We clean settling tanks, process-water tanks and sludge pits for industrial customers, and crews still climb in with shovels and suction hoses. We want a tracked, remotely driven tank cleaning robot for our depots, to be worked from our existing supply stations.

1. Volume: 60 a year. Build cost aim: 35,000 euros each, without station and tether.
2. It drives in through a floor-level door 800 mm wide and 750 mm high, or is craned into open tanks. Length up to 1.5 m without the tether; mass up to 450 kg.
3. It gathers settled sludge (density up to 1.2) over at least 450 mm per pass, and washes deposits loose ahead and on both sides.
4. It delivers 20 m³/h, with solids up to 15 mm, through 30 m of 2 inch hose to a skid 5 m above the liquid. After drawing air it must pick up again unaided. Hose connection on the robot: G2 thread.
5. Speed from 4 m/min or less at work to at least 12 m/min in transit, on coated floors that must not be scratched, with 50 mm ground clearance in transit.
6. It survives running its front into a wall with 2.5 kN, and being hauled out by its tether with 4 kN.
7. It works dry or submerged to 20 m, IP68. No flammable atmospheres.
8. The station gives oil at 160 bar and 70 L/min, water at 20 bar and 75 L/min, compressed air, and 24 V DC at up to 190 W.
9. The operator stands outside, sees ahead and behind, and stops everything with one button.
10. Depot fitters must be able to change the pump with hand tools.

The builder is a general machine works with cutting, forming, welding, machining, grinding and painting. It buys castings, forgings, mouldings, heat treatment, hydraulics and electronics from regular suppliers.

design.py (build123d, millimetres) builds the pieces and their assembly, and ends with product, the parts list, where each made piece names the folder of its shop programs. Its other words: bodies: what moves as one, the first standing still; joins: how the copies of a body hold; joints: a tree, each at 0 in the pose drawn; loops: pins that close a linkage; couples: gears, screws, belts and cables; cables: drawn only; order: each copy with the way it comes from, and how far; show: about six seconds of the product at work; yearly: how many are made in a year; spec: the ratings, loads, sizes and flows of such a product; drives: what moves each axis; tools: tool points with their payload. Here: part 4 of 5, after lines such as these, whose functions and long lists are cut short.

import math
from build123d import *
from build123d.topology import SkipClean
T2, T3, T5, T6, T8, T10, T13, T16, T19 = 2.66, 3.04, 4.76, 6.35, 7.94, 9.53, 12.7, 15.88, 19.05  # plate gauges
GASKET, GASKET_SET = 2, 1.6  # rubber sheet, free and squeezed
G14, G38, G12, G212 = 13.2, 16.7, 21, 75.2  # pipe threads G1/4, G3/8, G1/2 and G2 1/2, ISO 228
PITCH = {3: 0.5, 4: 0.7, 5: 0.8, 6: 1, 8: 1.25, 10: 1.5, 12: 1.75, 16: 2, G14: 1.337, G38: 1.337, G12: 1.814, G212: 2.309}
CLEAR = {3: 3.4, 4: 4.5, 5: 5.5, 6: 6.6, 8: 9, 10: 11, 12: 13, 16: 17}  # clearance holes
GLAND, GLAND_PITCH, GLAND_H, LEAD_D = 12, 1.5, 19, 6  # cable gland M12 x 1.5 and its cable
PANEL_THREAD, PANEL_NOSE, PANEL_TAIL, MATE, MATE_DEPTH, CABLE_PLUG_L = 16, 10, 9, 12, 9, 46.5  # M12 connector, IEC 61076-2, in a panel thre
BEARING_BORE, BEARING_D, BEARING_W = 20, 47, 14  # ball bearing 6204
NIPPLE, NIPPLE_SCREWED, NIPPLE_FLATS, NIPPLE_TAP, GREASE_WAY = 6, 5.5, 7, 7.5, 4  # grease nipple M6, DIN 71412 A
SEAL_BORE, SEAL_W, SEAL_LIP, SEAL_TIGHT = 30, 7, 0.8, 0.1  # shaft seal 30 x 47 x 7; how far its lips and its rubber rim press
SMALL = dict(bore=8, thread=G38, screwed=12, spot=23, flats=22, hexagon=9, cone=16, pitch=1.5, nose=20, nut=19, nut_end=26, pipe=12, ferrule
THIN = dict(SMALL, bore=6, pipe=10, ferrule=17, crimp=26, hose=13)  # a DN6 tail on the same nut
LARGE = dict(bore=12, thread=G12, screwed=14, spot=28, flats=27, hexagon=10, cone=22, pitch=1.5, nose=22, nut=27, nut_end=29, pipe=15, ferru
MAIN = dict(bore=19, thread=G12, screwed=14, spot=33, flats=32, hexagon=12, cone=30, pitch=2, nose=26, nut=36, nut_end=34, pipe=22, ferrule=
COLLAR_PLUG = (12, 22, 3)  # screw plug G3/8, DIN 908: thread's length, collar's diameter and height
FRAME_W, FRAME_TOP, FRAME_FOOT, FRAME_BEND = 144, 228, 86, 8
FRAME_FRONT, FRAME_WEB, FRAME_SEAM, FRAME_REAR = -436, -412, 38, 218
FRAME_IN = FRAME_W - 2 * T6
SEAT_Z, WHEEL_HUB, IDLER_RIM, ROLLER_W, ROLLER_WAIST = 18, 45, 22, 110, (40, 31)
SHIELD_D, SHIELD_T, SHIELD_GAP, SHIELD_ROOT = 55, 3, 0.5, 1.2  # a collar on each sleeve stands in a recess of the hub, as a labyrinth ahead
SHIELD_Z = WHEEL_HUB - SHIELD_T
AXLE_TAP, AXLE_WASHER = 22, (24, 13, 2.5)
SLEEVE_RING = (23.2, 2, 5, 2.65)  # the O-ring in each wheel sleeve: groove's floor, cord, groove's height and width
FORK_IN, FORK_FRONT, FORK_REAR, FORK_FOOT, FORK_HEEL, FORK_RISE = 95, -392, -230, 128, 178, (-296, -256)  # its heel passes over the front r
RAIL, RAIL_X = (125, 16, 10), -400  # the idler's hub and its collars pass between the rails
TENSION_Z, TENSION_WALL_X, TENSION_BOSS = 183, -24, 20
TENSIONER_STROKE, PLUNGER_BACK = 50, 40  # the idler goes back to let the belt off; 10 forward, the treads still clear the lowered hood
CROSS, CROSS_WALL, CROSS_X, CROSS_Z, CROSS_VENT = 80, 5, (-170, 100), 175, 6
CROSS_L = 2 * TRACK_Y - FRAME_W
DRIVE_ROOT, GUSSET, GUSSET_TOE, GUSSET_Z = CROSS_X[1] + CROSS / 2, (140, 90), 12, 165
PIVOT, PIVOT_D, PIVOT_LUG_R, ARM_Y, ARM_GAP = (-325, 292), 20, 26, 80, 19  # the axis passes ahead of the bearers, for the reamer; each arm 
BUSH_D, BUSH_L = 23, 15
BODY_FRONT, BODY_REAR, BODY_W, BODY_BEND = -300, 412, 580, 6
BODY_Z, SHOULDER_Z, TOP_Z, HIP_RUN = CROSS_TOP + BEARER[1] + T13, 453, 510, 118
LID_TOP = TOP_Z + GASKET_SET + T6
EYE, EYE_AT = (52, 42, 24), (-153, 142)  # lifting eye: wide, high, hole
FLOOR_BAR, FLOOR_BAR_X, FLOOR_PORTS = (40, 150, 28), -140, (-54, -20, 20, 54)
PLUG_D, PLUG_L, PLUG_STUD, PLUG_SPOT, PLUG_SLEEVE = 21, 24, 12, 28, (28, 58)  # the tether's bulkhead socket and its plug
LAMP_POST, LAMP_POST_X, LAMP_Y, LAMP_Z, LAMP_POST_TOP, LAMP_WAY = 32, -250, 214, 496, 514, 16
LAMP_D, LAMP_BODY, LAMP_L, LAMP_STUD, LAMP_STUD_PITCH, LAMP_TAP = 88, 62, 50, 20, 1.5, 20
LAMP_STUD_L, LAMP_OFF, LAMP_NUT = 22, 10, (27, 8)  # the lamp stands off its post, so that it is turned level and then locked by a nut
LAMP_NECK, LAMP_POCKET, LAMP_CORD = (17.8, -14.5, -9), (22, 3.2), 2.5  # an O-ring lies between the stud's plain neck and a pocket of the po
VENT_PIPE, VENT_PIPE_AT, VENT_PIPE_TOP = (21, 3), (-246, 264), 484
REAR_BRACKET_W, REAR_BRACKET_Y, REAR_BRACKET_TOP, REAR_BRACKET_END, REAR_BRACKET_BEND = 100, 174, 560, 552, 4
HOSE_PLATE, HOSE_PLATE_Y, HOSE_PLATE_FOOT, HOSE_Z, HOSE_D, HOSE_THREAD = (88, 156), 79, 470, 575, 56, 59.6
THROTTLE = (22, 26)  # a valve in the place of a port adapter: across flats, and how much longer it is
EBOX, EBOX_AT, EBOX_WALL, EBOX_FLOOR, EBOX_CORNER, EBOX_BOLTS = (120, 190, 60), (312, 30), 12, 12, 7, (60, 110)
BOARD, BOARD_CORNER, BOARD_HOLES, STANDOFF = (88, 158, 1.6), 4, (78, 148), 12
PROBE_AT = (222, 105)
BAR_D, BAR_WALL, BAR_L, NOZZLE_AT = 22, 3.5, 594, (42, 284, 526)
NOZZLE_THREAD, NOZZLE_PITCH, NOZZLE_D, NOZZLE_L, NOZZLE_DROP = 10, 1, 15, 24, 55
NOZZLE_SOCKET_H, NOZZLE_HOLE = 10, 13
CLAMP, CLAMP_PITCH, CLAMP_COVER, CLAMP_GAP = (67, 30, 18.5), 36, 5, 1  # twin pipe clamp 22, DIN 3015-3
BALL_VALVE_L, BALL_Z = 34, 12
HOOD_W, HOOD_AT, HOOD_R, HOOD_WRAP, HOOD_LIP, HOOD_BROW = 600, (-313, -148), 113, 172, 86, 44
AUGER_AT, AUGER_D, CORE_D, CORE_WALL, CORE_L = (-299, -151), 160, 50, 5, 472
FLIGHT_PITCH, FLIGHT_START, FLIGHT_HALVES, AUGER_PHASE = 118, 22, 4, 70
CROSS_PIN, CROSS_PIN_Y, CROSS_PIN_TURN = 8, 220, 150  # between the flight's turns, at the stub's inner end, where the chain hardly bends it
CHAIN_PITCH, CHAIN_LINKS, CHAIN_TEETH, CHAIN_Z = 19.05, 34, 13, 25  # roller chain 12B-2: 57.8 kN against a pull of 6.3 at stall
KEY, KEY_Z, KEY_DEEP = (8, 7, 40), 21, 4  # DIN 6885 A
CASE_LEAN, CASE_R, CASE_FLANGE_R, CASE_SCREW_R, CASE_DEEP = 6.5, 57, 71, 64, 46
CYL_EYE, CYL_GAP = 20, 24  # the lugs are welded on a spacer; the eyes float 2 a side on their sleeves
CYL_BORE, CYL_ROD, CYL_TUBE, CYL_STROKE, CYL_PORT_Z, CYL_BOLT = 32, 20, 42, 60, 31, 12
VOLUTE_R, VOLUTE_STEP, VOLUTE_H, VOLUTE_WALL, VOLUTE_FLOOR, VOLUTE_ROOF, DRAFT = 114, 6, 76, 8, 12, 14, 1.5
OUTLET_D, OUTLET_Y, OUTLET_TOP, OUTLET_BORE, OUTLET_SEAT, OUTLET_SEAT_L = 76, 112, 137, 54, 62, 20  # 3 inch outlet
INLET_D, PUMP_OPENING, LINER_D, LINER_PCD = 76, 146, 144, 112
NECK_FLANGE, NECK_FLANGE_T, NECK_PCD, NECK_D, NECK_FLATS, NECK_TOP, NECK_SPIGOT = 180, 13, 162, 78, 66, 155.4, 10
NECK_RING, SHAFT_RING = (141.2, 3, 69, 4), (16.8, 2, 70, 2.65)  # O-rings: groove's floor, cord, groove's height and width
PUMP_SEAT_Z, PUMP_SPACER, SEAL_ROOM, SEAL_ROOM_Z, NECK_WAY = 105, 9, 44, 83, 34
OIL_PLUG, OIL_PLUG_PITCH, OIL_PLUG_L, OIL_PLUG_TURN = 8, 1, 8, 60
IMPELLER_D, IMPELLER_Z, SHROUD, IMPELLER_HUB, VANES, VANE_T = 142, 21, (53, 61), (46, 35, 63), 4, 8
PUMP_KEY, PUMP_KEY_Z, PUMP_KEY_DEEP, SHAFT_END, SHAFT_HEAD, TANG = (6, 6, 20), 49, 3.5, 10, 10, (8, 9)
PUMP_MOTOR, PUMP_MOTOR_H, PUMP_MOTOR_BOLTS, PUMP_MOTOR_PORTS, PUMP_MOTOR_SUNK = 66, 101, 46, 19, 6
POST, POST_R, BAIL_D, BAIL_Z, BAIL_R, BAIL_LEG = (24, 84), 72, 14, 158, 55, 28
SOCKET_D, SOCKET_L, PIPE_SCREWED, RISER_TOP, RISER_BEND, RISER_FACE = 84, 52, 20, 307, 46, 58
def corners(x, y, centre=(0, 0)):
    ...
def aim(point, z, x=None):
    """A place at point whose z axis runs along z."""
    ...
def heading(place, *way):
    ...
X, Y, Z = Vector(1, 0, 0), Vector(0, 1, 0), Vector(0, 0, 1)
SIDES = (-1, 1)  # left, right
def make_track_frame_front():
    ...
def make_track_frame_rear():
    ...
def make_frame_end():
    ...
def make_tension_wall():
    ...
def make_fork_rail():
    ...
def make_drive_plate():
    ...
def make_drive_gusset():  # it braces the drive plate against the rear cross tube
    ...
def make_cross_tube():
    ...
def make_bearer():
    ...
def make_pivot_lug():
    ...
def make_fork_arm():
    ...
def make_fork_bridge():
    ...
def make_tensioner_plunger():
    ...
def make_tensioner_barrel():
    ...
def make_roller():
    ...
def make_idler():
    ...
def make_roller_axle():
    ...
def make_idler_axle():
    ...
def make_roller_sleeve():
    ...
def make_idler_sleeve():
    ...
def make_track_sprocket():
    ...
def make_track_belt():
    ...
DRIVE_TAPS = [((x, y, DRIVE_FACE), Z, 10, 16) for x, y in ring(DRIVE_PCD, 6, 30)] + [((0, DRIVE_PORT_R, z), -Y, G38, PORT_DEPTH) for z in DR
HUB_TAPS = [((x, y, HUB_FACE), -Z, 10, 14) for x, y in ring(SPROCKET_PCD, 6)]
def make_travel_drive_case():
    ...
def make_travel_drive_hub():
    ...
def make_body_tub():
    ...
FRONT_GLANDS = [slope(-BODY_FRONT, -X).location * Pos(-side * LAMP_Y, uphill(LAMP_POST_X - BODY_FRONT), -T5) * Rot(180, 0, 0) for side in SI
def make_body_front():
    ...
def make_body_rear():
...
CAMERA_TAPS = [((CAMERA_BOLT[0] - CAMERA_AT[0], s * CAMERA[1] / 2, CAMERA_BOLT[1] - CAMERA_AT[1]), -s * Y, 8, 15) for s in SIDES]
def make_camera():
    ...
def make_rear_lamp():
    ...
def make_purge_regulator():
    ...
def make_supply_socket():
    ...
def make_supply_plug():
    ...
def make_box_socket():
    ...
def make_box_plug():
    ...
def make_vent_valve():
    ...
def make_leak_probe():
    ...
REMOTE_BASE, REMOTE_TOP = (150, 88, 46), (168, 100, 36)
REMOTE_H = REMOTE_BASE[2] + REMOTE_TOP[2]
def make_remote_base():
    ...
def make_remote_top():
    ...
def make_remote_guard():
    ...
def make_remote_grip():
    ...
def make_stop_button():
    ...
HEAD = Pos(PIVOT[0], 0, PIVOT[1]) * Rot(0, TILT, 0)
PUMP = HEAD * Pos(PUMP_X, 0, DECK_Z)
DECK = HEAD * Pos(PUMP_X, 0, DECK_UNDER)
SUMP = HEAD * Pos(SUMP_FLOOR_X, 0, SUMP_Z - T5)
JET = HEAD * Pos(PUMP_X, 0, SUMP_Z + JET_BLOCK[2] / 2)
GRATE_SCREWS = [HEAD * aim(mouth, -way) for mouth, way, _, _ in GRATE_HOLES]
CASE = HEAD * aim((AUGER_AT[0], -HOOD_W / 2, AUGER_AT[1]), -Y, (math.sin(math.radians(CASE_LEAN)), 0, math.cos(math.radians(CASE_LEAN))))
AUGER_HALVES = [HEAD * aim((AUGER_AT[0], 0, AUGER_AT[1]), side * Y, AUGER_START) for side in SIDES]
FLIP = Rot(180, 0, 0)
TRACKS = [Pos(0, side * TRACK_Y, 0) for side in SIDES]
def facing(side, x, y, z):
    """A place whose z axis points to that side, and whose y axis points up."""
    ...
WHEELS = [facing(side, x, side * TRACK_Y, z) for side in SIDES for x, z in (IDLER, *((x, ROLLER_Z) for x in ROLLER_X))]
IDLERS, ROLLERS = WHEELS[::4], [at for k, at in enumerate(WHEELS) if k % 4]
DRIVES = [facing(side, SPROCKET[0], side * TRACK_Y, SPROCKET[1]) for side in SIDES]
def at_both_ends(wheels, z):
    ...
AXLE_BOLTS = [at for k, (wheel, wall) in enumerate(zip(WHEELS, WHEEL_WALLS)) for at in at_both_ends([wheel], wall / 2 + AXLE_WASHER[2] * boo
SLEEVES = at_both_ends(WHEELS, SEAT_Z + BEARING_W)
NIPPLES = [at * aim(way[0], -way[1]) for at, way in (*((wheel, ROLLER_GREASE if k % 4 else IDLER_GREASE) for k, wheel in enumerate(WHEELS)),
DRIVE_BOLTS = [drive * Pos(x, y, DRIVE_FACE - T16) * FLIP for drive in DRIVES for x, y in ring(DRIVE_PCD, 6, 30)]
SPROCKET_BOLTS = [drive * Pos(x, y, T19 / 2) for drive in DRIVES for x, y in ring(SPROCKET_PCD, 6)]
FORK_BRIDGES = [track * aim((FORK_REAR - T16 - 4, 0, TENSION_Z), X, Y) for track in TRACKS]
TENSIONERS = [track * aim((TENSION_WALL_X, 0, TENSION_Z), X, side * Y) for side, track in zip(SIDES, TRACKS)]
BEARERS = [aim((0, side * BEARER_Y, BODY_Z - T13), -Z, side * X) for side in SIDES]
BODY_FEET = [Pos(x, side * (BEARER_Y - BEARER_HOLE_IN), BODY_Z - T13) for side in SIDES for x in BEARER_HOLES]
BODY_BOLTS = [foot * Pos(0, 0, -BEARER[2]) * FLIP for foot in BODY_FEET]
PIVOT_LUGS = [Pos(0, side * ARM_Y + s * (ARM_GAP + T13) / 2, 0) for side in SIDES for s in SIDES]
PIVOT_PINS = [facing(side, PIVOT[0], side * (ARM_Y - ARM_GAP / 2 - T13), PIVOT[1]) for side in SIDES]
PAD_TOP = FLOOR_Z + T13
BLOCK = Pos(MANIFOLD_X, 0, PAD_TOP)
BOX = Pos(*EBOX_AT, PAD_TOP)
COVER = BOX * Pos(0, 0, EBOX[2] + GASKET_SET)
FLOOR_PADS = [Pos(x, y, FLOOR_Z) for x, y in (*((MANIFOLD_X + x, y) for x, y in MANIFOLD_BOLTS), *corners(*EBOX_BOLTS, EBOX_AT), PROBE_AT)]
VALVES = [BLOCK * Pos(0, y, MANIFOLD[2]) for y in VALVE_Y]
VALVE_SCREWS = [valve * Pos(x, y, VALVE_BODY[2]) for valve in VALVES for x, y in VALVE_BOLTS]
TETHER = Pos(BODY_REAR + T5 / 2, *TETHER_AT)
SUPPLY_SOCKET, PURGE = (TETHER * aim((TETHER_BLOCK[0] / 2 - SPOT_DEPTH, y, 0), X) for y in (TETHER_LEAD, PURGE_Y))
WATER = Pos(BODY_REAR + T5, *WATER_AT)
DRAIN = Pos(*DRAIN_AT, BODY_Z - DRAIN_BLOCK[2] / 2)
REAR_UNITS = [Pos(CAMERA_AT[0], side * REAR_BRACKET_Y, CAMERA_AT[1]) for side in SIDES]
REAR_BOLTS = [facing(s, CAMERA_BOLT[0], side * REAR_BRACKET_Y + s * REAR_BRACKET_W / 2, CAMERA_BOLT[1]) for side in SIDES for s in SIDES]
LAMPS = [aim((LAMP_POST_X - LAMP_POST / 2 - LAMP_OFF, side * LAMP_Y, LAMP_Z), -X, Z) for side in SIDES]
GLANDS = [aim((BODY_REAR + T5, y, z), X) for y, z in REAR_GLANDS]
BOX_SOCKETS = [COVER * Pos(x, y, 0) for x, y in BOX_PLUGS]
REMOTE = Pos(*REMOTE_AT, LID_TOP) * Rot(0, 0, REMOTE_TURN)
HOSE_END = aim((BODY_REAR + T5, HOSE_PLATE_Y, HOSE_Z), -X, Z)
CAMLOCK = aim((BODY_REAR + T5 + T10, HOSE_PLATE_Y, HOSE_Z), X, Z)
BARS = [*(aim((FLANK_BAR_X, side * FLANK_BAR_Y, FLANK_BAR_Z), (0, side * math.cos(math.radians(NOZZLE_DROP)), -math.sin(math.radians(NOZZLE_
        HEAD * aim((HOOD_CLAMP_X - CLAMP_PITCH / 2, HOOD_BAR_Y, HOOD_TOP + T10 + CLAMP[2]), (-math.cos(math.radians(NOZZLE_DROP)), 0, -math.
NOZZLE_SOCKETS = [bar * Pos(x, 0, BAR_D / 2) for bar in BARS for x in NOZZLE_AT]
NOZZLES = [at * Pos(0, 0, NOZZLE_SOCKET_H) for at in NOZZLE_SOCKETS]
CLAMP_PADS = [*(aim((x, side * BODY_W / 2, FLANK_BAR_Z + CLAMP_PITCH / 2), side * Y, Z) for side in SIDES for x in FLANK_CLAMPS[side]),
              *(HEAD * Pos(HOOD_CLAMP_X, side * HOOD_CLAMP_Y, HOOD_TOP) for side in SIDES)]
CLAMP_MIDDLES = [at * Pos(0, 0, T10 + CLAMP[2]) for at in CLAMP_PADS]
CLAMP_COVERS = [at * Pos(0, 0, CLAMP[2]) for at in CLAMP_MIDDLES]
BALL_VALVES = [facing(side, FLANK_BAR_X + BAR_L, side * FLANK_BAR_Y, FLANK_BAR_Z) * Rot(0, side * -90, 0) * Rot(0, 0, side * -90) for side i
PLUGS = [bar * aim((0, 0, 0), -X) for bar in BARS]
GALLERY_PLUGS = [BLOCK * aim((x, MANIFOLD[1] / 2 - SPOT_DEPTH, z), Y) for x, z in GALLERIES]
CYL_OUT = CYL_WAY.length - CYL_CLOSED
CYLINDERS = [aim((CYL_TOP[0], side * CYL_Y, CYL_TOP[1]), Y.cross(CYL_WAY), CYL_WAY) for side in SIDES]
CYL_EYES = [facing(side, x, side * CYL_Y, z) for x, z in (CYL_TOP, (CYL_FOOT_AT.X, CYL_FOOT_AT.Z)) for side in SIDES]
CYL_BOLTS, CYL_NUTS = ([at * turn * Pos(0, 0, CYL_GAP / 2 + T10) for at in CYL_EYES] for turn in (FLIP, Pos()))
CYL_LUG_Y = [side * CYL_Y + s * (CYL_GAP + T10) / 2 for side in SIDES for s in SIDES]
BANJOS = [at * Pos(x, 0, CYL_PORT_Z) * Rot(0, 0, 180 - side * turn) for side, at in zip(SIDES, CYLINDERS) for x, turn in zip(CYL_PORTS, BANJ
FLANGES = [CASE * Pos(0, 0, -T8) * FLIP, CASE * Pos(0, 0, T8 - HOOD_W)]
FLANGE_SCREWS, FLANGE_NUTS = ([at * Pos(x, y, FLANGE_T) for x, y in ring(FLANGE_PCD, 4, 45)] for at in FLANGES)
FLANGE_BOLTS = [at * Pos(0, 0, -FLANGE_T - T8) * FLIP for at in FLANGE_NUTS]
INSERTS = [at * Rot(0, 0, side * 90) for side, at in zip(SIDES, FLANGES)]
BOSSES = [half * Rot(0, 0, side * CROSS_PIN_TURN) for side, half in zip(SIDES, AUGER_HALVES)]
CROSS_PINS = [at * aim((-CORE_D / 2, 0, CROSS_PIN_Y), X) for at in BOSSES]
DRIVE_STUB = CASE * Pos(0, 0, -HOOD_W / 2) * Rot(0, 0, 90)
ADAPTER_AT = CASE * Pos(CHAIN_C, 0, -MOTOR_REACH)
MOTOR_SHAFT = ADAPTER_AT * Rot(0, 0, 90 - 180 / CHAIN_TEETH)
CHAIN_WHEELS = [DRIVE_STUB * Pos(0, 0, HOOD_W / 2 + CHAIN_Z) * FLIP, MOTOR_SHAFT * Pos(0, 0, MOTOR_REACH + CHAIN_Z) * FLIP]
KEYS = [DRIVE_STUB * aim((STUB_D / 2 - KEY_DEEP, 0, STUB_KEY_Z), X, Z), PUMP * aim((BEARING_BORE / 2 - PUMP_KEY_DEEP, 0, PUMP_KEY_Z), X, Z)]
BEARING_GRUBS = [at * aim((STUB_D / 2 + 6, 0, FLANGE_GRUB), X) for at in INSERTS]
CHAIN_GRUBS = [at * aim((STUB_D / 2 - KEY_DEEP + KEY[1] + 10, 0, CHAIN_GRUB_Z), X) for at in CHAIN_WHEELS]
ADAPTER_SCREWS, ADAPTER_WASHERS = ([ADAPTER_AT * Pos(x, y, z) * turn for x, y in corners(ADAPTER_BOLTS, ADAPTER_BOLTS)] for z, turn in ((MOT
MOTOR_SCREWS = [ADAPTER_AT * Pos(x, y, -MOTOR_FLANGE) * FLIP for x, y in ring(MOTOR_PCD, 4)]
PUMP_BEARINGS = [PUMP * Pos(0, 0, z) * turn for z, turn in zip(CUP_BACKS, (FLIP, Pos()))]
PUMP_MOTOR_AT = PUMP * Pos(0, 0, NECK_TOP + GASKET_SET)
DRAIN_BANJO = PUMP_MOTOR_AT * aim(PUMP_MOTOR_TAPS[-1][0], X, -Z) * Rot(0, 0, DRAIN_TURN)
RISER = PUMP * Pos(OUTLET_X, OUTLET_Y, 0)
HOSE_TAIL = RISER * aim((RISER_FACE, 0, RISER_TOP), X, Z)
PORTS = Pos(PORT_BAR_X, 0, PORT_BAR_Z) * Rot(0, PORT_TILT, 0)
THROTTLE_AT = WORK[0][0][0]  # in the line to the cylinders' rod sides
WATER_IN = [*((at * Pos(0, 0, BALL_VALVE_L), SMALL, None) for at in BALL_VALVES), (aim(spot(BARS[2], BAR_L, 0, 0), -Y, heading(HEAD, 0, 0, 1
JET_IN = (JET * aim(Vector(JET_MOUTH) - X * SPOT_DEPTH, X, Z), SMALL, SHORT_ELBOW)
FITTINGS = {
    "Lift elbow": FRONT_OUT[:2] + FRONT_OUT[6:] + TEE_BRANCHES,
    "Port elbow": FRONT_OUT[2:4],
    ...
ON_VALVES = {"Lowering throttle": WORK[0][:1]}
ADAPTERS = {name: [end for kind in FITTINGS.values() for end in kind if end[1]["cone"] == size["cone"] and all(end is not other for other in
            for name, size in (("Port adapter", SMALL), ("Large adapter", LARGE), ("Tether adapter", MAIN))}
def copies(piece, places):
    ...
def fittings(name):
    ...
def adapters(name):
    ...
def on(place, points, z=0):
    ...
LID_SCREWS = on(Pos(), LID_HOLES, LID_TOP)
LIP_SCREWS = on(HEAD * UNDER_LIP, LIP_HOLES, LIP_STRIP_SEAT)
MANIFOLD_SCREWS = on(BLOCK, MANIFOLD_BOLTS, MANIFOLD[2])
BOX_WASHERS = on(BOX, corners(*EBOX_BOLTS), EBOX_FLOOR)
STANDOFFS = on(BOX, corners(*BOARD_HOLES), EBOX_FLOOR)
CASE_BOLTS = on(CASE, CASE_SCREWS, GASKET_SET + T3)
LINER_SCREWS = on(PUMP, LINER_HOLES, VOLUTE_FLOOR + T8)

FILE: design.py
NECK_SCREWS, NECK_EYES = (on(PUMP, [at for k, at in enumerate(NECK_HOLES) if (k % 3 == 1) == eye], NECK_STEP) for eye in (False, True))
PUMP_MOTOR_SCREWS = on(PUMP_MOTOR_AT, corners(PUMP_MOTOR_BOLTS, PUMP_MOTOR_BOLTS), PUMP_MOTOR_H - PUMP_MOTOR_SUNK)
RING_D = (28.6, 29.2)  # between the two rings of a 6204

if __name__ == "__main__":
    inner_ring, outer_ring = plain_ring(RING_D[0], BEARING_BORE, BEARING_W), plain_ring(BEARING_D, RING_D[1], BEARING_W)
    assembly = Compound(children=[
        *copies(make_cross_tube(), [Pos(x, 0, CROSS_Z) for x in CROSS_X]),  # Cross tube
        *copies(make_track_frame_front(), TRACKS),  # Track frame front
        *copies(make_track_frame_rear(), TRACKS),  # Track frame rear
        *copies(make_frame_end(), [track * Pos(FRAME_REAR, 0, 0) for track in TRACKS]),  # Frame end
        *copies(make_tension_wall(), [track * Pos(TENSION_WALL_X, 0, 0) for track in TRACKS]),  # Tension wall
        *copies(make_fork_rail(), [track * Pos(RAIL_X, s * (FRAME_IN - RAIL[1]) / 2, FORK_FOOT) for track in TRACKS for s in SIDES]),  # Fork rail
        *copies(make_drive_plate(), [Pos(0, side * (CROSS_L - T16) / 2, 0) for side in SIDES]),  # Drive plate
        *copies(make_drive_gusset(), [aim((DRIVE_ROOT, side * (CROSS_L / 2 - T16), GUSSET_Z), -side * Z, X) for side in SIDES]),  # Drive gusset
        *copies(make_bearer(), BEARERS),  # Bearer
        *copies(make_pivot_lug(), PIVOT_LUGS),  # Pivot lug
        *copies(make_fork_arm(), [track * Pos(0, s * (FORK_IN + T10) / 2, 0) for track in TRACKS for s in SIDES]),  # Fork arm
        *copies(make_fork_bridge(), FORK_BRIDGES),  # Fork bridge
        *copies(make_tensioner_plunger(), FORK_BRIDGES),  # Tensioner plunger
        *copies(make_tensioner_barrel(), TENSIONERS),  # Tensioner barrel
        *copies(make_nut(16), [at * Pos(0, 0, T16) for at in TENSIONERS]),  # Tension nut
        *copies(make_idler(), IDLERS),  # Idler
        *copies(make_roller(), ROLLERS),  # Roller
        *copies(make_idler_axle(), IDLERS),  # Idler axle
        *copies(make_roller_axle(), ROLLERS),  # Roller axle
        *copies(inner_ring, at_both_ends(WHEELS, SEAT_Z)),  # Wheel bearing inner
        *copies(outer_ring, at_both_ends(WHEELS, SEAT_Z)),  # Wheel bearing outer
        *copies(make_wheel_seal(), at_both_ends(WHEELS, SHIELD_Z - SHIELD_GAP - SEAL_W / 2)),  # Wheel seal
        *copies(make_grease_nipple(), NIPPLES),  # Grease nipple
        *copies(make_idler_sleeve(), at_both_ends(IDLERS, SEAT_Z + BEARING_W)),  # Idler sleeve
        *copies(make_roller_sleeve(), at_both_ends(ROLLERS, SEAT_Z + BEARING_W)),  # Roller sleeve
        *copies(make_o_ring(SLEEVE_RING, BEARING_BORE), SLEEVES),  # Sleeve O-ring
        *copies(plain_ring(*AXLE_WASHER), at_both_ends(ROLLERS, FRAME_W / 2)),  # Axle washer
        *copies(make_hex_bolt(12, 25), AXLE_BOLTS),  # Axle bolt
        *copies(make_travel_drive_case(), DRIVES),  # Travel drive case
        *copies(make_travel_drive_hub(), DRIVES),  # Travel drive hub
        *copies(make_cap_screw(10, 30), DRIVE_BOLTS),  # Drive screw
        *copies(make_track_sprocket(), DRIVES),  # Track sprocket
        *copies(make_cap_screw(10, 30), SPROCKET_BOLTS),  # Sprocket screw
        *copies(make_track_belt(), TRACKS),  # Track belt
        Pos() * make_body_tub(),  # Body tub-1
        Pos() * make_body_front(),  # Body front-1
        Pos(BODY_REAR, 0, 0) * make_body_rear(),  # Body rear-1
        Pos(0, 0, TOP_Z - T13) * make_body_rim(),  # Body rim-1
        *copies(make_body_foot(), BODY_FEET),  # Body foot
        *copies(make_cap_screw(10, 16), BODY_BOLTS),  # Body screw
        *copies(make_floor_pad(), FLOOR_PADS),  # Floor pad
        PORTS * make_port_bar(),  # Port bar-1
        Pos(FLOOR_BAR_X, 0, BODY_Z + T5 / 2) * make_floor_bar(),  # Floor bar-1
        TETHER * make_tether_block(),  # Tether block-1
        WATER * make_water_block(),  # Water block-1
        DRAIN * make_drain_block(),  # Drain block-1
        Pos(BODY_REAR + T5, 0, 0) * make_tow_plate(),  # Tow plate-1
        *copies(make_body_lug(), [Pos(0, y, 0) for y in CYL_LUG_Y]),  # Body lug
        *copies(make_lamp_post(), [Pos(LAMP_POST_X, side * LAMP_Y, LAMP_POST_Z) for side in SIDES]),  # Lamp post
        Pos(*VENT_PIPE_AT, VENT_PIPE_Z) * Rot(0, 0, -90) * make_vent_pipe(),  # Vent pipe-1
        Pos(*VENT_PIPE_AT, VENT_PIPE_TOP) * Rot(0, 0, -90) * make_vent_valve(),  # Vent valve-1
        *copies(make_rear_bracket(), [Pos(0, side * REAR_BRACKET_Y, 0) for side in SIDES]),  # Rear bracket
        Pos(BODY_REAR + T5, HOSE_PLATE_Y, 0) * make_hose_plate(),  # Hose plate-1
        Pos(0, 0, TOP_Z - (GASKET - GASKET_SET) / 2) * make_lid_gasket(),  # Lid gasket-1
        Pos(0, 0, LID_TOP - T6) * make_lid(),  # Lid-1
        *copies(make_lifting_eye(), [Pos(EYE_AT[0], side * EYE_AT[1], LID_TOP) * Rot(0, 0, side * 45) for side in SIDES]),  # Lifting eye
        *copies(make_sunk_screw(6, 14), LID_SCREWS),  # Lid screw
        BLOCK * make_manifold(),  # Manifold-1
        *copies(make_cap_screw(8, 100), MANIFOLD_SCREWS),  # Manifold screw
        *copies(make_solenoid_valve(), VALVES[1:4]),  # Proportional valve
        VALVES[0] * make_solenoid_valve(),  # Lift valve-1
        VALVES[4] * make_solenoid_valve(),  # Pump valve-1
        *copies(make_cap_screw(5, 50), VALVE_SCREWS),  # Valve screw
        *copies(make_plug(G38, 8, 10), PLUGS),  # Plug
        *copies(make_plug(G38, 8, *COLLAR_PLUG), GALLERY_PLUGS),  # Gallery plug
        BOX * make_electrical_box(),  # Electrical box-1
        *copies(plain_ring(14, 8.7, 1), BOX_WASHERS),  # Sealing washer
        *copies(make_cap_screw(8, 25), [at * Pos(0, 0, 1) for at in BOX_WASHERS]),  # Box screw
        *copies(make_standoff(), STANDOFFS),  # Standoff
        BOX * Pos(0, 0, EBOX_FLOOR + STANDOFF) * make_driver_board(),  # Driver board-1
        *copies(make_board_screw(), [at * Pos(0, 0, STANDOFF + BOARD[2]) for at in STANDOFFS]),  # Board screw
        BOX * Pos(0, 0, EBOX[2] - (GASKET - GASKET_SET) / 2) * make_box_gasket(),  # Box gasket-1
        COVER * make_box_cover(),  # Box cover-1
        *copies(make_cap_screw(4, 16), on(COVER, EBOX_SCREWS, T5)),  # Cover screw
        *copies(make_box_socket(), BOX_SOCKETS[:-1]),  # Box socket
        BOX_SOCKETS[-1] * make_box_socket(),  # Power socket-1
        *copies(make_box_plug(), [at * Pos(0, 0, PANEL_NOSE) for at in BOX_SOCKETS[:-1]]),  # Box plug
        BOX_SOCKETS[-1] * Pos(0, 0, PANEL_NOSE) * make_box_plug(),  # Power plug-1
        *copies(make_gland(), GLANDS + FRONT_GLANDS),  # Cable gland
        Pos(*PROBE_AT, PAD_TOP) * Rot(0, 0, 90) * make_leak_probe(),  # Leak probe-1
        Pos(*PROBE_AT, PAD_TOP + 14) * make_cap_screw(8, 25),  # Probe screw-1
        SUPPLY_SOCKET * make_supply_socket(),  # Supply socket-1
        SUPPLY_SOCKET * make_supply_plug(),  # Supply plug-1
        PURGE * make_purge_regulator(),  # Purge regulator-1
        LAMPS[0] * make_lamp(),  # Lamp-1
        LAMPS[0] * Pos(0, 0, LAMP_L - 9) * make_lamp_panel(),  # Lamp panel-1
        LAMPS[0] * Pos(0, 0, LAMP_L - 6) * make_lamp_lenses(),  # Lamp lenses-1
        LAMPS[1] * make_lamp(),  # Front camera-1
        LAMPS[1] * Pos(0, 0, LAMP_L - 9) * make_lamp_panel(),  # Front camera panel-1
        LAMPS[1] * Pos(0, 0, LAMP_L - 6) * make_lamp_lenses(camera=True),  # Front camera lenses-1
        *copies(make_lamp_nut(), [at * Pos(0, 0, -LAMP_OFF) for at in LAMPS]),  # Lamp nut
        *copies(make_o_ring((LAMP_NECK[0], LAMP_CORD, -LAMP_OFF - LAMP_POCKET[1], LAMP_POCKET[1]), LAMP_POCKET[0]), LAMPS),  # Lamp O-ring
        REAR_UNITS[0] * make_camera(),  # Camera-1
        REAR_UNITS[1] * make_rear_lamp(),  # Rear lamp-1
        *copies(make_hex_bolt(8, 16), REAR_BOLTS),  # Rear bolt
        HOSE_END * make_hose_end(),  # Discharge end-1
        CAMLOCK * make_camlock(),  # Camlock adapter-1
        *copies(make_clamp_pad(), CLAMP_PADS),  # Clamp pad
        *copies(make_clamp_half(), [at * turn for at in CLAMP_MIDDLES for turn in (Pos(), FLIP)]),  # Clamp half
        *copies(make_clamp_cover(), CLAMP_COVERS),  # Clamp cover
        *copies(make_hex_bolt(8, 50), [at * Pos(0, 0, CLAMP_COVER) for at in CLAMP_COVERS]),  # Clamp bolt
        *copies(make_spray_bar(), BARS),  # Spray bar
        *copies(make_nozzle_socket(), NOZZLE_SOCKETS),  # Nozzle socket
        *copies(make_nozzle(), NOZZLES),  # Nozzle
        *copies(make_ball_valve(), BALL_VALVES),  # Ball valve
        *copies(make_ball_valve_lever(), BALL_VALVES),  # Ball valve lever
        HEAD * make_hood_shell(),  # Hood shell-1
        HEAD * make_grate(),  # Grate-1
        *copies(make_sunk_screw(6, 20), GRATE_SCREWS),  # Grate screw
        HEAD * UNDER_LIP * make_lip_strip(),  # Lip strip-1
        *copies(make_sunk_screw(6, 12), LIP_SCREWS),  # Lip screw
        HEAD * Pos(0, -(HOOD_W - T8) / 2, 0) * make_hood_end_left(),  # Hood end left-1
        HEAD * Pos(0, (HOOD_W - T8) / 2, 0) * make_hood_end_right(),  # Hood end right-1
        *copies(make_hood_lug(), [HEAD * Pos(0, y, 0) for y in CYL_LUG_Y]),  # Hood lug
        *copies(make_head_arm(), [HEAD * Pos(0, side * ARM_Y, 0) for side in SIDES]),  # Head arm
        HEAD * make_sump_back(),  # Sump back-1
        SUMP * make_sump_floor(),  # Sump floor-1
        JET * make_jet_block(),  # Jet block-1
        *copies(make_hex_bolt(6, 16), [at * FLIP for at in on(SUMP, SUMP_HOLES)]),  # Sump bolt

        DECK * make_pump_deck(),  # Pump deck-1
        PUMP * make_dip_pipe(),  # Dip pipe-1
        *copies(plain_ring(BUSH_D, PIVOT_D, BUSH_L), [facing(side, PIVOT[0], side * (ARM_Y - BUSH_L / 2), PIVOT[1]) for side in SIDES]),  # Pivot bush
        *copies(make_pivot_pin(), PIVOT_PINS),  # Pivot pin
        *copies(make_circlip(), [at * Pos(0, 0, PIVOT_GRIP + 0.05) for at in PIVOT_PINS]),  # Pivot circlip
        *copies(make_stud(6, 16), [lug * aim((PIVOT[0] - PIN_R - 16, 0, PIVOT[1]), -X) for lug in PIVOT_LUGS]),  # Pivot set screw
        *copies(make_cylinder_barrel(), CYLINDERS),  # Cylinder barrel
        *copies(make_cylinder_rod(), [at * Pos(CYL_OUT, 0, 0) for at in CYLINDERS]),  # Cylinder rod
        *copies(make_cylinder_sleeve(), [at * Pos(0, 0, -CYL_GAP / 2) for at in CYL_EYES]),  # Cylinder sleeve
        *copies(make_hex_bolt(CYL_BOLT, 60), CYL_BOLTS),  # Cylinder bolt
        *copies(make_nut(CYL_BOLT, 3.6), CYL_NUTS),  # Cylinder nut
        *copies(make_banjo(), [*BANJOS, DRAIN_BANJO]),  # Banjo
        BOSSES[1] * make_auger_tube(),  # Auger tube-1
        *copies(make_auger_boss(), [at * Pos(0, 0, CORE_L / 2) for at in BOSSES]),  # Auger boss
        *copies(make_flight_left(), [AUGER_HALVES[0] * Pos(0, 0, FLIGHT_START + k * FLIGHT_PITCH / 2) * Rot(0, 0, 180 * k) for k in range(FLIGHT_HALVES)]),  # Flight left
        *copies(make_flight_right(), [AUGER_HALVES[1] * Pos(0, 0, FLIGHT_START + k * FLIGHT_PITCH / 2) * Rot(0, 0, 180 * k) for k in range(FLIGHT_HALVES)]),  # Flight right
        DRIVE_STUB * make_auger_drive_stub(),  # Auger drive stub-1
        BOSSES[1] * make_auger_stub(),  # Auger stub-1
        *copies(plain_ring(CROSS_PIN, 5, CORE_D), CROSS_PINS),  # Cross pin
        *copies(make_flange_housing(), FLANGES),  # Flange bearing housing
        *copies(make_flange_insert(), INSERTS),  # Flange bearing ring
        *copies(make_stud(6, 6), BEARING_GRUBS),  # Bearing set screw
        *copies(make_cap_screw(10, 20), FLANGE_SCREWS),  # Flange screw
        *copies(make_hex_bolt(10, 35), FLANGE_BOLTS),  # Flange bolt
        *copies(make_nut(10, 3), FLANGE_NUTS),  # Flange nut
        ADAPTER_AT * make_motor_adapter(),  # Motor adapter-1
        *copies(make_stud(10, 35), ADAPTER_SCREWS),  # Adapter screw
        *copies(plain_ring(20, 10.5, 2), ADAPTER_WASHERS),  # Adapter washer
        *copies(make_nut(10, 3), [at * Pos(0, 0, 2) for at in ADAPTER_WASHERS]),  # Adapter nut
        ADAPTER_AT * make_auger_motor(),  # Auger motor-1
        MOTOR_SHAFT * make_auger_motor_shaft(),  # Auger motor shaft-1
        *copies(make_cap_screw(10, 25), MOTOR_SCREWS),  # Motor screw
        KEYS[0] * make_key(*KEY),  # Auger key-1
        *copies(make_chain_sprocket(), CHAIN_WHEELS),  # Chain sprocket
        *copies(make_stud(6, 10), CHAIN_GRUBS),  # Sprocket set screw
        CASE * Pos(0, 0, CHAIN_Z) * make_chain(),  # Chain-1
        CASE * Pos(0, 0, (GASKET_SET - GASKET) / 2) * make_case_gasket(),  # Case gasket-1
        CASE * Pos(0, 0, GASKET_SET) * make_case_flange(),  # Case flange-1
        CASE * Pos(0, 0, GASKET_SET + T3) * make_case_rim(),  # Case rim-1
        CASE * Pos(0, 0, GASKET_SET + T3 + CASE_DEEP) * make_case_face(),  # Case face-1
        *copies(make_cap_screw(5, 12), CASE_BOLTS),  # Case screw
        PUMP * Pos(0, 0, -(GASKET + GASKET_SET) / 2) * make_pump_gasket(),  # Pump gasket-1
        PUMP * make_volute(),  # Volute-1
        *copies(make_hex_bolt(8, 20), [at * FLIP for at in on(DECK, FOOT_HOLES)]),  # Pump bolt
        PUMP * Pos(0, 0, VOLUTE_FLOOR) * make_wear_plate(),  # Wear plate-1
        *copies(make_sunk_screw(8, 16), LINER_SCREWS),  # Wear plate screw
        PUMP * make_pump_neck(),  # Pump neck-1
        PUMP * make_o_ring(NECK_RING, PUMP_OPENING),  # Neck O-ring-1
        *copies(make_cap_screw(8, 25), NECK_SCREWS),  # Neck screw
        *copies(make_eye_bolt(), NECK_EYES),  # Eye bolt
        PUMP * Pos(0, 0, OIL_SEAL_TOP) * FLIP * make_oil_seal(),  # Oil seal-1
        PUMP * aim(OIL_MOUTH, -Vector(OIL_IN)) * Pos(0, 0, -0.5) * make_plug(OIL_PLUG, 4, OIL_PLUG_L),  # Oil plug-1
        PUMP * aim(RELIEF_TAP[0], X) * make_grease_relief(),  # Grease relief-1
        *copies(make_bail_post(), [PUMP * Pos(s * POST_R, 0, NECK_STEP) for s in SIDES]),  # Bail post
        PUMP * Pos(0, -T6 / 2, BAIL_Z) * make_bail(),  # Bail-1
        *copies(make_cap_screw(8, 20), [PUMP * aim((s * POST_R, T6 / 2, BAIL_Z), Y) for s in SIDES]),  # Bail screw
        PUMP * make_pump_shaft(),  # Pump shaft-1
        PUMP * make_o_ring(SHAFT_RING, BEARING_BORE + 0.1),  # Shaft O-ring-1
        *copies(make_taper_cone(), PUMP_BEARINGS),  # Pump bearing inner
        *copies(make_taper_cup(), PUMP_BEARINGS),  # Pump bearing outer
        PUMP * Pos(0, 0, CONE_FOOT + BEARING_W) * make_inner_spacer(),  # Inner spacer-1
        PUMP * Pos(0, 0, CUP_BACKS[0]) * make_outer_spacer(),  # Outer spacer-1
        PUMP * Pos(0, 0, TOP_SPACER_Z) * make_top_spacer(),  # Top spacer-1
        PUMP * Pos(0, 0, IMPELLER_HUB[2]) * make_seal_sleeve(),  # Seal sleeve-1
        PUMP * Pos(0, 0, SEAL_ROOM_Z - 6) * plain_ring(SEAL_ROOM, 27, 6),  # Seal seat-1
        PUMP * Pos(0, 0, IMPELLER_HUB[2]) * plain_ring(40, 24.3, SEAL_ROOM_Z - 6 - IMPELLER_HUB[2]),  # Seal head-1
        KEYS[1] * make_key(*PUMP_KEY),  # Impeller key-1
        PUMP * make_impeller(),  # Impeller-1
        PUMP * Pos(0, 0, IMPELLER_HUB[1] - 3) * plain_ring(30, CLEAR[16], 3),  # Impeller washer-1
        PUMP * Pos(0, 0, IMPELLER_HUB[1] - 3) * FLIP * make_nut(16, 4.8),  # Impeller nut-1
        PUMP * Pos(0, 0, NECK_TOP - (GASKET - GASKET_SET) / 2) * make_motor_gasket(),  # Motor gasket-1
        PUMP_MOTOR_AT * make_pump_motor(),  # Pump motor-1
        PUMP_MOTOR_AT * make_pump_motor_shaft(),  # Pump motor shaft-1
        *copies(make_cap_screw(6, 110), PUMP_MOTOR_SCREWS),  # Pump motor screw
        RISER * Pos(0, 0, OUTLET_TOP) * make_outlet_socket(),  # Outlet socket-1
        RISER * Pos(0, 0, RISER_FOOT) * make_riser_nipple(),  # Riser nipple-1
        RISER * Pos(0, 0, RISER_TOP) * make_riser_elbow(),  # Riser elbow-1
        HOSE_TAIL * make_hose_tail(),  # Discharge tail-1
        *adapters("Port adapter"),  # Port adapter
        *adapters("Large adapter"),  # Large adapter
        *adapters("Tether adapter"),  # Tether adapter
        THROTTLE_AT * make_adapter(SMALL, *THROTTLE),  # Lowering throttle-1
        *fittings("Lift elbow"),  # Lift elbow
        *fittings("Port elbow"),  # Port elbow
        *fittings("Floor elbow"),  # Floor elbow
        *fittings("Large elbow"),  # Large elbow
        *fittings("Long elbow"),  # Long elbow
        *fittings("Motor elbow"),  # Motor elbow
        *fittings("Water elbow"),  # Water elbow
        *fittings("Half elbow"),  # Half elbow
        *fittings("Large half elbow"),  # Large half elbow
        *fittings("Thin hose end"),  # Thin hose end
        *fittings("Hose end"),  # Hose end
        *fittings("Large hose end"),  # Large hose end
        *fittings("Tether hose end"),  # Tether hose end
        *copies(make_swivel_tee(), [place for place, _, _ in FITTINGS["Swivel tee"]]),  # Swivel tee
        REMOTE * make_remote_base(),  # Remote base-1
        REMOTE * make_remote_top(),  # Remote top-1
        REMOTE * make_remote_guard(),  # Remote guard-1
        REMOTE * make_remote_grip(),  # Remote grip-1
        REMOTE * aim((-REMOTE_TOP[0] / 2, 28, REMOTE_H - 10), -X) * make_stop_button(),  # Stop button-1
    ])


# ================================================================ product
SILVER, RED, RUBBER = "#b4b7b8 paint", "#d8201e paint", "#33322f rubber"


def made(name, material, finish=SILVER, **more):
    return {name: {"folder": name.lower().replace(" ", "_"), "material": material, "finish": finish, **more}}


def thread(male, d, start, end, pitch=None):
    return {"male": male, "d": d, "pitch": pitch or PITCH[d], "from": list(start), "to": list(end)}


def tapped(holes):
    return [thread(False, d, mouth, Vector(mouth) + Vector(way) * depth) for mouth, way, d, depth in holes]


def screws_in(d, length, pitch=None):
    return [thread(True, d, (0, 0, 0), (0, 0, -length), pitch)]


def unit(bought, material, finish, grams, threads=None):
    return {"bought": bought, "material": material, "finish": finish, "grams": grams, **({"threads": threads} if threads else {})}


def cone_thread(male, size, longer=0):
    return thread(male, size["cone"], (0, 0, size["hexagon"] + 2 * (not male) + longer), (0, 0, size["nose"] + longer), size["pitch"])


def adapter(what, size, grams, longer=0):
    stud = "G3/8" if size["thread"] == G38 else "G1/2"
    return unit(f"{what}, stud {stud} with soft seal, 24 degree cone M{size['cone']} x {size['pitch']}, 250 bar", "steel", "zinc steel", grams,
                [*screws_in(size["thread"], size["screwed"]), cone_thread(True, size, longer)])


def hose_end(size, shape, finish, grams):
    return unit(f"crimped hose fitting DN{size['bore']}, {shape}, with swivel nut M{size['cone']} x {size['pitch']} and O-ring, 215 bar", "steel", finish, grams, [cone_thread(False, size)])


def all_of(name, count, first=1):
    return [f"{name}-{k}" for k in range(first, first + count)]


def one(*names):
    return [f"{name}-1" for name in names]


S235, S355, STAINLESS = "mild steel S235", "structural steel S355", "stainless steel 304"
TRAVEL_DRIVE = "hydraulic travel drive, 80 cm3 orbital motor with planetary gearbox 3.6:1, 160 bar"
AUGER_MOTOR = "hydraulic orbital motor 125 cm3, SAE A flange, shaft 25, with cross-port relief, 160 bar"
GEAR_MOTOR = "hydraulic gear motor 14 cm3, tang drive, rear ports, case drain port G1/4, shaft seal for 25 bar, 200 bar"
CYLINDER = f"hydraulic cylinder {CYL_BORE}/{CYL_ROD} x {CYL_STROKE}, eye ends for 16 mm pins, 180 bar"
TAPER_BEARING = "taper roller bearing 30204, 20 x 47 x 15.25, C 27.5 kN"
TENSIONER = f"stainless grease track tensioner, plunger 25, stroke {TENSIONER_STROKE}, studs M16, with fill and bleed valve and a relief that opens at 250 bar"
FLANGE_BEARING = "round flanged bearing unit UCFC205, shaft 25, triple-lip seals"
FACE_SEAL = "mechanical face seal 25 mm, silicon carbide"
LAMP = "underwater LED lamp 24 V 12 W, IP68"
FRONT_CAMERA = "underwater camera, 130 degree lens in a ring of twelve LEDs, 24 V 15 W, IP68"
RADIO = "radio remote control transmitter with two sticks and emergency stop"
BALL_VALVE = "mini ball valve G3/8, male to female, lever handle, 40 bar"
PIPE_CLAMP = "twin pipe clamp DIN 3015-3, 22 mm"
CODINGS = {"Box": "coding A, 8 pins, 30 V 2 A", "Power": "coding T, 4 pins, 60 V 12 A"}

PIECES = {
    **{k: v for name in ("Frame end", "Tension wall", "Drive plate", "Drive gusset", "Tow plate", "Pivot lug", "Fork arm", "Fork bridge", "Body lug", "Hood lug", "Head arm", "Motor adapter", "Bail post",
                         "Hose plate", "Lid", "Lifting eye", "Flight left", "Flight right") for k, v in made(name, S355).items()},
    **{k: v for name in ("Track frame front", "Track frame rear", "Cross tube", "Fork rail", "Bearer", "Body tub", "Body front", "Body rear", "Body rim", "Body foot", "Floor pad", "Port bar", "Floor bar", "Tether block", "Drain block", "Lamp post", "Vent pipe", "Rear bracket", "Clamp pad",
                         "Hood shell", "Hood end left", "Hood end right", "Sump floor", "Sump back", "Dip pipe", "Auger tube", "Auger boss", "Case flange", "Case rim", "Case face", "Bail") for k, v in made(name, S235).items()},
    **made("Pump deck", S355),
    **made("Idler", "cast iron", "dark grey paint"),
    **made("Roller", "steel C45", "dark grey paint"),
    **made("Idler axle", "steel C45", "zinc steel"),
    **made("Roller axle", "steel C45", "zinc steel"),
    **made("Idler sleeve", "stainless steel 420", "stainless steel"),
    **made("Roller sleeve", "stainless steel 420", "stainless steel"),
    **made("Track sprocket", "wear steel 450 HB", "dark grey paint"),
    **made("Lid gasket", "rubber NBR", "black rubber"),
    **made("Box gasket", "rubber NBR", "black rubber"),
    **made("Case gasket", "rubber NBR", "black rubber"),
    **made("Motor gasket", "rubber NBR", "black rubber"),
    **made("Pump gasket", "rubber NBR", "black rubber"),
    **made("Manifold", "steel C45", "zinc steel"),
    **made("Electrical box", "aluminium 6061-T6", "aluminium"),
    **made("Box cover", "aluminium 5052-H32", "aluminium"),
    **made("Driver board", "FR4", "green"),
    **made("Water block", STAINLESS),
    **made("Jet block", STAINLESS),
    **made("Grate", "wear steel 450 HB"),
    **made("Lip strip", "polyurethane rubber", "black rubber"),
    **made("Spray bar", STAINLESS, "stainless steel"),
    **made("Nozzle socket", STAINLESS, "stainless steel", threads=[thread(False, NOZZLE_THREAD, (0, 0, NOZZLE_SOCKET_H), (0, 0, -BAR_WALL), NOZZLE_PITCH)]),
    **made("Nozzle", "brass C360", "nickel", threads=[thread(True, NOZZLE_THREAD, (0, 0, -NOZZLE_RELIEF), (0, 0, -NOZZLE_SHANK), NOZZLE_PITCH)]),
    **made("Pivot pin", "alloy steel 42CrMo4", "zinc steel"),
    **made("Cylinder sleeve", "stainless steel 420", "stainless steel"),  # hardened and ground: it bears its bolt's preload, and the eye turns on it
    **made("Auger stub", STAINLESS, "stainless steel"),
    **made("Auger drive stub", "alloy steel 42CrMo4", "zinc steel"),
    **made("Volute", "cast steel", RED),
    **made("Pump neck", S355, RED),
    **made("Wear plate", "wear steel 450 HB", "grey paint"),
    **made("Impeller", "alloy steel 42CrMo4", "grey paint"),  # cast, and hardened to 50 HRC against the grit
    **made("Pump shaft", "stainless steel 420", "stainless steel"),
    **made("Inner spacer", STAINLESS, "stainless steel"),
    **made("Outer spacer", STAINLESS, "stainless steel"),
    **made("Top spacer", STAINLESS, "stainless steel"),
    **made("Seal sleeve", "stainless steel 420", "stainless steel"),
    **made("Outlet socket", STAINLESS, "stainless steel"),
    **{name: {"bought": standard, "finish": "steel" if "BEARING" in standard else "stainless steel" if standard.endswith(("A2", "A4")) else "zinc steel"} for name, standard in {
        "Tension nut": "ISO4032 M16", "Axle bolt": "ISO4017 M12x25", "Axle washer": "ISO7089 M12", "Drive screw": "ISO4762 M10x30", "Sprocket screw": "ISO4762 M10x30",
        "Wheel bearing inner": "BEARING 6204", "Wheel bearing outer": "BEARING 6204", "Grate screw": "ISO10642 M6x20 A4", "Lip screw": "ISO10642 M6x12 A4",
        "Body screw": "ISO4762 M10x16", "Lid screw": "ISO10642 M6x14 A4", "Manifold screw": "ISO4762 M8x100 A2", "Valve screw": "ISO4762 M5x50", "Box screw": "ISO4762 M8x25 A2",
        "Board screw": "ISO7045 M3x6", "Cover screw": "ISO4762 M4x16 A2", "Probe screw": "ISO4762 M8x25 A2", "Rear bolt": "ISO4017 M8x16 A4",
        "Clamp bolt": "ISO4017 M8x50 A4", "Bearing set screw": "ISO4026 M6x6", "Sprocket set screw": "ISO4026 M6x10", "Pivot set screw": "ISO4026 M6x16", "Flange screw": "ISO4762 M10x20", "Flange bolt": "ISO4017 M10x35",
        "Flange nut": "ISO7040 M10", "Adapter screw": "ISO4026 M10x35", "Adapter washer": "ISO7089 M10", "Adapter nut": "ISO7040 M10",
        "Motor screw": "ISO4762 M10x25", "Case screw": "ISO4762 M5x12 A4", "Wear plate screw": "ISO10642 M8x16 A4", "Pump bolt": "ISO4017 M8x20 A4", "Sump bolt": "ISO4017 M6x16 A4",
        "Neck screw": "ISO4762 M8x25 A4", "Impeller washer": "ISO7089 M16 A4", "Impeller nut": "ISO10511 M16x2 A4", "Pump motor screw": "ISO4762 M6x110",
        "Cylinder bolt": "ISO4017 M12x60", "Cylinder nut": "ISO7040 M12", "Bail screw": "ISO4762 M8x20 A4"}.items()},
    "Wheel seal": unit("rotary pressure seal 30 x 47 x 7, two sprung lips in tandem, nbr, 5 bar", "rubber", "black rubber", 15),
    "Pump bearing inner": unit(TAPER_BEARING, "bearing steel 100Cr6", "steel", 80),
    "Pump bearing outer": unit(TAPER_BEARING, "bearing steel 100Cr6", "steel", 40),
    "Grease nipple": unit("grease nipple DIN 71412 A, M6 x 1, stainless", STAINLESS, "stainless steel", 3, screws_in(NIPPLE, NIPPLE_SCREWED)),
    "Grease relief": unit("grease relief fitting M6 x 1, stainless, non-return, opens at 0.3 bar", STAINLESS, "stainless steel", 2.5, screws_in(NIPPLE, NIPPLE_SCREWED)),
    "Sleeve O-ring": unit("O-ring 20 x 2, NBR 70", "rubber NBR", "black rubber", 0.3),
    "Travel drive case": unit(TRAVEL_DRIVE, "steel", "dark grey paint", 10500, tapped(DRIVE_TAPS)),
    "Travel drive hub": unit(TRAVEL_DRIVE, "steel", "#a8281e paint", 6000, tapped(HUB_TAPS)),
    "Tensioner plunger": unit(TENSIONER, STAINLESS, "chrome", 500, [thread(True, 16, (0, 0, 0), (0, 0, T16))]),
    "Tensioner barrel": unit(TENSIONER, STAINLESS, "stainless steel", 1240, [thread(True, 16, (0, 0, 0), (0, 0, T16 + 18))]),
    "Track belt": unit("rubber track belt 150 x 60 x 36, steel cords and cores", "rubber", "#4a473e rubber", 15000),
    "Vent valve": unit("weld-on pipe elbow 1/2 inch with a full-bore screw-in check valve that opens at 0.1 bar", S235, SILVER, 110),
    "Proportional valve": unit("proportional solenoid valve 4/3, size 6, pressure-compensated, 8 L/min, closed centre, 24 V 30 W, 315 bar, with terminal box", "cast iron", "blue paint", 2000),
    "Lift valve": unit("solenoid seat valve 4/3, size 6, leak-free, with a 0.5 mm orifice in P, 24 V 30 W, 315 bar, with terminal box", "cast iron", "blue paint", 2000),
    "Pump valve": unit("proportional solenoid valve 4/3, size 6, pressure-compensated, 42 L/min, A and B to tank in the centre, 24 V 30 W, 315 bar, with terminal box", "cast iron", "blue paint", 2000),
    "Sealing washer": unit("bonded seal washer M8, 8.7 x 14 x 1", "steel", "zinc steel", 0.6),
    "Neck O-ring": unit("O-ring 140 x 3, NBR 70", "rubber NBR", "black rubber", 4),
    "Shaft O-ring": unit("O-ring 16 x 2, NBR 70", "rubber NBR", "black rubber", 0.2),
    "Plug": unit("taper screw plug DIN 906 R3/8, stainless, hexagon socket 8, 100 bar", STAINLESS, "stainless steel", 14, screws_in(G38, 10)),
    "Gallery plug": unit("screw plug DIN 908 G3/8, with collar and soft seal, hexagon socket 8, 400 bar", "steel", "zinc steel", 25, screws_in(G38, COLLAR_PLUG[0])),
    "Standoff": unit("brass board pillar M3 x 12, male to female", "brass", "brass", 2.7, [*screws_in(3, 6), thread(False, 3, (0, 0, STANDOFF), (0, 0, STANDOFF - 6))]),
    "Cable gland": unit("brass cable gland M12 x 1.5, cable 3 to 6.5 mm, IP68", "brass", "nickel", 15, screws_in(GLAND, 6, GLAND_PITCH)),
    "Lamp nut": unit("lock nut M20 x 1.5, 27 across flats, stainless", STAINLESS, "stainless steel", 20, [thread(False, LAMP_STUD, (0, 0, 0), (0, 0, LAMP_NUT[1]), LAMP_STUD_PITCH)]),
    "Lamp O-ring": unit("O-ring 17 x 2.5, NBR 70", "rubber NBR", "black rubber", 0.4),
    "Leak probe": unit("two-pin leak probe, 5 V", "acetal", "black plastic", 20),
    "Purge regulator": unit("purge regulator that senses the outside pressure, with non-return valve, stud G3/8, tail for a 10 mm air line, 10 bar", STAINLESS, "stainless steel", 220, screws_in(G38, SMALL["screwed"])),
    **{f"{name} socket": unit(f"keyed panel socket M12, {kind}, IP68, rear mount M16 x 1.5, with leads and a board plug", "brass", "nickel", 16,
                              [thread(True, PANEL_THREAD, (0, 0, 0), (0, 0, PANEL_NOSE), GLAND_PITCH), thread(False, MATE, (0, 0, PANEL_NOSE), (0, 0, PANEL_NOSE - MATE_DEPTH), 1)]) for name, kind in CODINGS.items()},
    **{f"{name} plug": unit(f"keyed cable plug M12, {kind}, IP68, with screw terminals", "PA6", "black plastic", 22, screws_in(MATE, MATE_DEPTH - 0.5, 1)) for name, kind in CODINGS.items()},
    "Supply socket": unit("wet-mate bulkhead socket, 12 contacts, 24 V 15 A, stud M12 x 1.5 with O-ring", "brass", "brass", 70,
                          [*screws_in(GLAND, PLUG_STUD, GLAND_PITCH), thread(True, PLUG_D - 1, (0, 0, 8), (0, 0, PLUG_L - 1), 1)]),
    "Supply plug": unit("wet-mate cable plug, 12 contacts, 24 V 15 A, with locking sleeve", "acetal", "black plastic", 30, [thread(False, PLUG_D - 1, (0, 0, 8), (0, 0, PLUG_L), 1)]),
    "Lamp": unit(LAMP, STAINLESS, "#a09a90 paint", 620, screws_in(LAMP_STUD, LAMP_STUD_L, LAMP_STUD_PITCH)),
    "Lamp panel": unit(LAMP, "aluminium", "#30343a paint", 20),
    "Lamp lenses": unit(LAMP, "glass", "#e4e8ea plastic", 10),
    "Front camera": unit(FRONT_CAMERA, STAINLESS, "#a09a90 paint", 640, screws_in(LAMP_STUD, LAMP_STUD_L, LAMP_STUD_PITCH)),
    "Front camera panel": unit(FRONT_CAMERA, "aluminium", "#30343a paint", 20),
    "Front camera lenses": unit(FRONT_CAMERA, "glass", "#e4e8ea plastic", 10),
    "Camera": unit("underwater camera 24 V 3 W, IP68", "aluminium", "#dcdcd6 paint", 800, tapped(CAMERA_TAPS)),
    "Rear lamp": unit("underwater LED work lamp 24 V 10 W, IP68", "aluminium", "#dcdcd6 paint", 800, tapped(CAMERA_TAPS)),
    "Discharge end": unit("bulkhead hose end G2 for ribbed hose DN50", STAINLESS, "stainless steel", 900, [thread(True, HOSE_THREAD, (0, 0, 0), (0, 0, -T10 - 20), PITCH[G212])]),
    "Camlock adapter": unit("camlock adapter type A, 2 inch", STAINLESS, "stainless steel", 800, [thread(False, HOSE_THREAD, (0, 0, 0), (0, 0, 23), PITCH[G212])]),
    "Discharge tail": unit("hose end 2.5 inch BSP male for ribbed hose DN50", STAINLESS, "stainless steel", 1500, screws_in(G212, PIPE_SCREWED)),
    "Riser nipple": unit("barrel nipple 2.5 inch BSP x 100, 76 outside", STAINLESS, "stainless steel", 900, [*screws_in(G212, PIPE_SCREWED), thread(True, G212, (0, 0, NIPPLE_L), (0, 0, NIPPLE_L + PIPE_SCREWED))]),
    "Riser elbow": unit("threaded pipe elbow 2.5 inch BSP, 90 degrees", STAINLESS, "stainless steel", 1300, tapped(ELBOW_TAPS)),
    "Clamp half": unit(PIPE_CLAMP + ", body half", "PP", "#6f8f7f plastic", 22),
    "Clamp cover": unit(PIPE_CLAMP + ", cover plate", "steel", "zinc steel", 50),
    "Ball valve": unit(BALL_VALVE, "brass", "brass", 90, [*screws_in(G38, 9), thread(False, G38, (0, 0, BALL_VALVE_L), (0, 0, BALL_VALVE_L - 12))]),
    "Ball valve lever": unit(BALL_VALVE, "brass", "#2f62b8 paint", 30),
    "Pivot bush": unit("wrapped bronze bush 20 x 23 x 15", "bronze", "bronze", 13),
    "Pivot circlip": unit("shaft circlip DIN 471 20 x 1.2, groove 19 x 1.3", "spring steel", "blackened spring steel", 1.3),
    "Cylinder barrel": unit(CYLINDER, "steel", "#2c2c2c paint", 1130, tapped(CYL_TAPS)),
    "Cylinder rod": unit(CYLINDER, "steel, hard chromed", "chrome", 620),
    "Banjo": unit("crimped banjo fitting DN6 with hollow bolt G1/4, 250 bar", "steel", "brass", 80, screws_in(G14, 8)),
    "Cross pin": unit("spring pin ISO 8752 8 x 50, martensitic stainless", "stainless steel 420", "stainless steel", 11),
    "Flange bearing housing": unit(FLANGE_BEARING, "cast iron", SILVER, 850),
    "Flange bearing ring": unit(FLANGE_BEARING, "steel", "steel", 120, tapped([FLANGE_GRUB_TAP])),
    "Auger motor": unit(AUGER_MOTOR, "cast iron", SILVER, 6300, tapped(MOTOR_TAPS)),
    "Auger motor shaft": unit(AUGER_MOTOR, "steel", "steel", 500),
    "Auger key": unit("parallel key DIN6885 A 8 x 7 x 40, steel C45", "steel C45", "bright steel", 17),
    "Impeller key": unit("parallel key DIN6885 A 6 x 6 x 20, steel C45", "steel C45", "bright steel", 5),
    "Chain sprocket": unit("duplex sprocket 12B-2, 13 teeth, hub 50, bore 25, keyway 8", "steel C45", "steel", 850, tapped([((CHAIN_HUB / 2, 0, CHAIN_GRUB_Z), -X, 6, CHAIN_HUB / 2 - CHAIN_KEYWAY)])),
    "Chain": unit("roller chain 12B-2, duplex, 34 pitches", "steel", "grey steel", 1500),
    "Oil seal": unit("rotary shaft seal 25 x 40 x 7, type A, nbr", "rubber", "black rubber", 10),
    "Oil plug": unit("taper screw plug M8 x 1, stainless, hexagon socket 4", STAINLESS, "stainless steel", 2.5, screws_in(OIL_PLUG, OIL_PLUG_L, OIL_PLUG_PITCH)),
    "Eye bolt": unit("eye bolt M8 with a long shank of 25, stainless A4", STAINLESS, "stainless steel", 42, screws_in(8, 25)),
    "Seal seat": unit(FACE_SEAL + ", seat", "silicon carbide in a rubber cup", "black", 18),
    "Seal head": unit(FACE_SEAL + ", sprung head", "rubber NBR bellows with a silicon carbide face", "stainless steel", 45),
    "Pump motor": unit(GEAR_MOTOR, "aluminium", "aluminium", 2100, tapped(PUMP_MOTOR_TAPS)),
    "Pump motor shaft": unit(GEAR_MOTOR, "steel", "steel", 290),
    "Port adapter": adapter("straight port adapter", SMALL, 44),
    "Large adapter": adapter("straight port adapter", LARGE, 70),
    "Tether adapter": adapter("straight port adapter", MAIN, 110),
    "Lowering throttle": adapter("one-way throttle, orifice 0.6 mm toward the stud, free in reverse", SMALL, 120, THROTTLE[1]),
    "Lift elbow": hose_end(THIN, "90 degrees", "zinc steel", 70),
    "Port elbow": hose_end(SMALL, "90 degrees", "zinc steel", 90),
    "Floor elbow": hose_end(SMALL, "90 degrees", "zinc steel", 90),
    "Large elbow": hose_end(LARGE, "90 degrees", "zinc steel", 160),
    "Long elbow": hose_end(LARGE, "90 degrees, long drop", "zinc steel", 185),
    "Motor elbow": hose_end(SMALL, "90 degrees", "brass", 90),
    "Water elbow": hose_end(SMALL, "90 degrees, short", "zinc steel", 85),
    "Half elbow": hose_end(SMALL, "45 degrees", "zinc steel", 85),
    "Large half elbow": hose_end(LARGE, "45 degrees", "zinc steel", 150),
    "Thin hose end": hose_end(THIN, "straight", "zinc steel", 50),
    "Hose end": hose_end(SMALL, "straight", "zinc steel", 70),
    "Large hose end": hose_end(LARGE, "straight", "zinc steel", 120),
    "Tether hose end": hose_end(MAIN, "straight", "zinc steel", 260),

    "Swivel tee": unit("swivel run tee ISO 8434-1 L10, nut with O-ring and two 24 degree cones M16 x 1.5, 250 bar", "steel", "zinc steel", 70,
                       [cone_thread(False, SMALL), *(thread(True, d, root, root + way * length, SMALL["pitch"]) for root, way, d, length in TEE_CONES)]),
    "Remote base": unit(RADIO, "PA6", "#26292a plastic", 700),
    "Remote top": unit(RADIO, "PA6", "#55663a plastic", 400),
    "Remote guard": unit(RADIO, "PA6", "black plastic", 200),
    "Remote grip": unit(RADIO, "TPE", "#b8433c plastic", 20),
    "Stop button": unit(RADIO, "PA6", "#e8301c plastic", 10),
}

# ---------------------------------------------------------------- what moves, and what holds it together
HANDS = ("left", "right")
WHEEL_NAMES = [f"{hand} {wheel}" for hand in HANDS for wheel in ("idler", "front roller", "middle roller", "rear roller")]
WHEEL_COPIES = [copy for k in (0, 1) for copy in (f"Idler-{k + 1}", *all_of("Roller", 3, 3 * k + 1))]
HEAD_UP, HEAD_BACK = heading(HEAD, 0, 0, 1), heading(HEAD, 1, 0, 0)


def named(kinds, ends):
    return [f"{name}-{k + 1}" for end in ends for name, kind in kinds.items() for k, other in enumerate(kind) if other is end]


def seats(*ends):
    """The adapters or valves that these hose ends screw on."""
    return named(ADAPTERS | ON_VALVES, ends)


def fitted(*ends):
    """The copies of these hose ends, each after its adapter."""
    return [copy for end in ends for copy in seats(end) + named(FITTINGS, [end])]


HOOD = [*one("Hood shell", "Hood end left", "Hood end right", "Grate", "Sump back", "Sump floor", "Jet block", "Pump deck", "Dip pipe"), *all_of("Grate screw", len(GRATE_SCREWS)), "Lip strip-1", *all_of("Lip screw", len(LIP_HOLES)), *fitted(JET_IN),
        *all_of("Sump bolt", 4), *all_of("Hood lug", 4), *all_of("Head arm", 2), *all_of("Clamp pad", 2, 5), *all_of("Pivot bush", 2)]
HOOD_BAR = ["Spray bar-3", "Plug-3", *all_of("Nozzle socket", 3, 7), *all_of("Nozzle", 3, 7), *all_of("Clamp half", 4, 9), *all_of("Clamp cover", 2, 5), *all_of("Clamp bolt", 2, 5), *fitted(WATER_IN[2])]
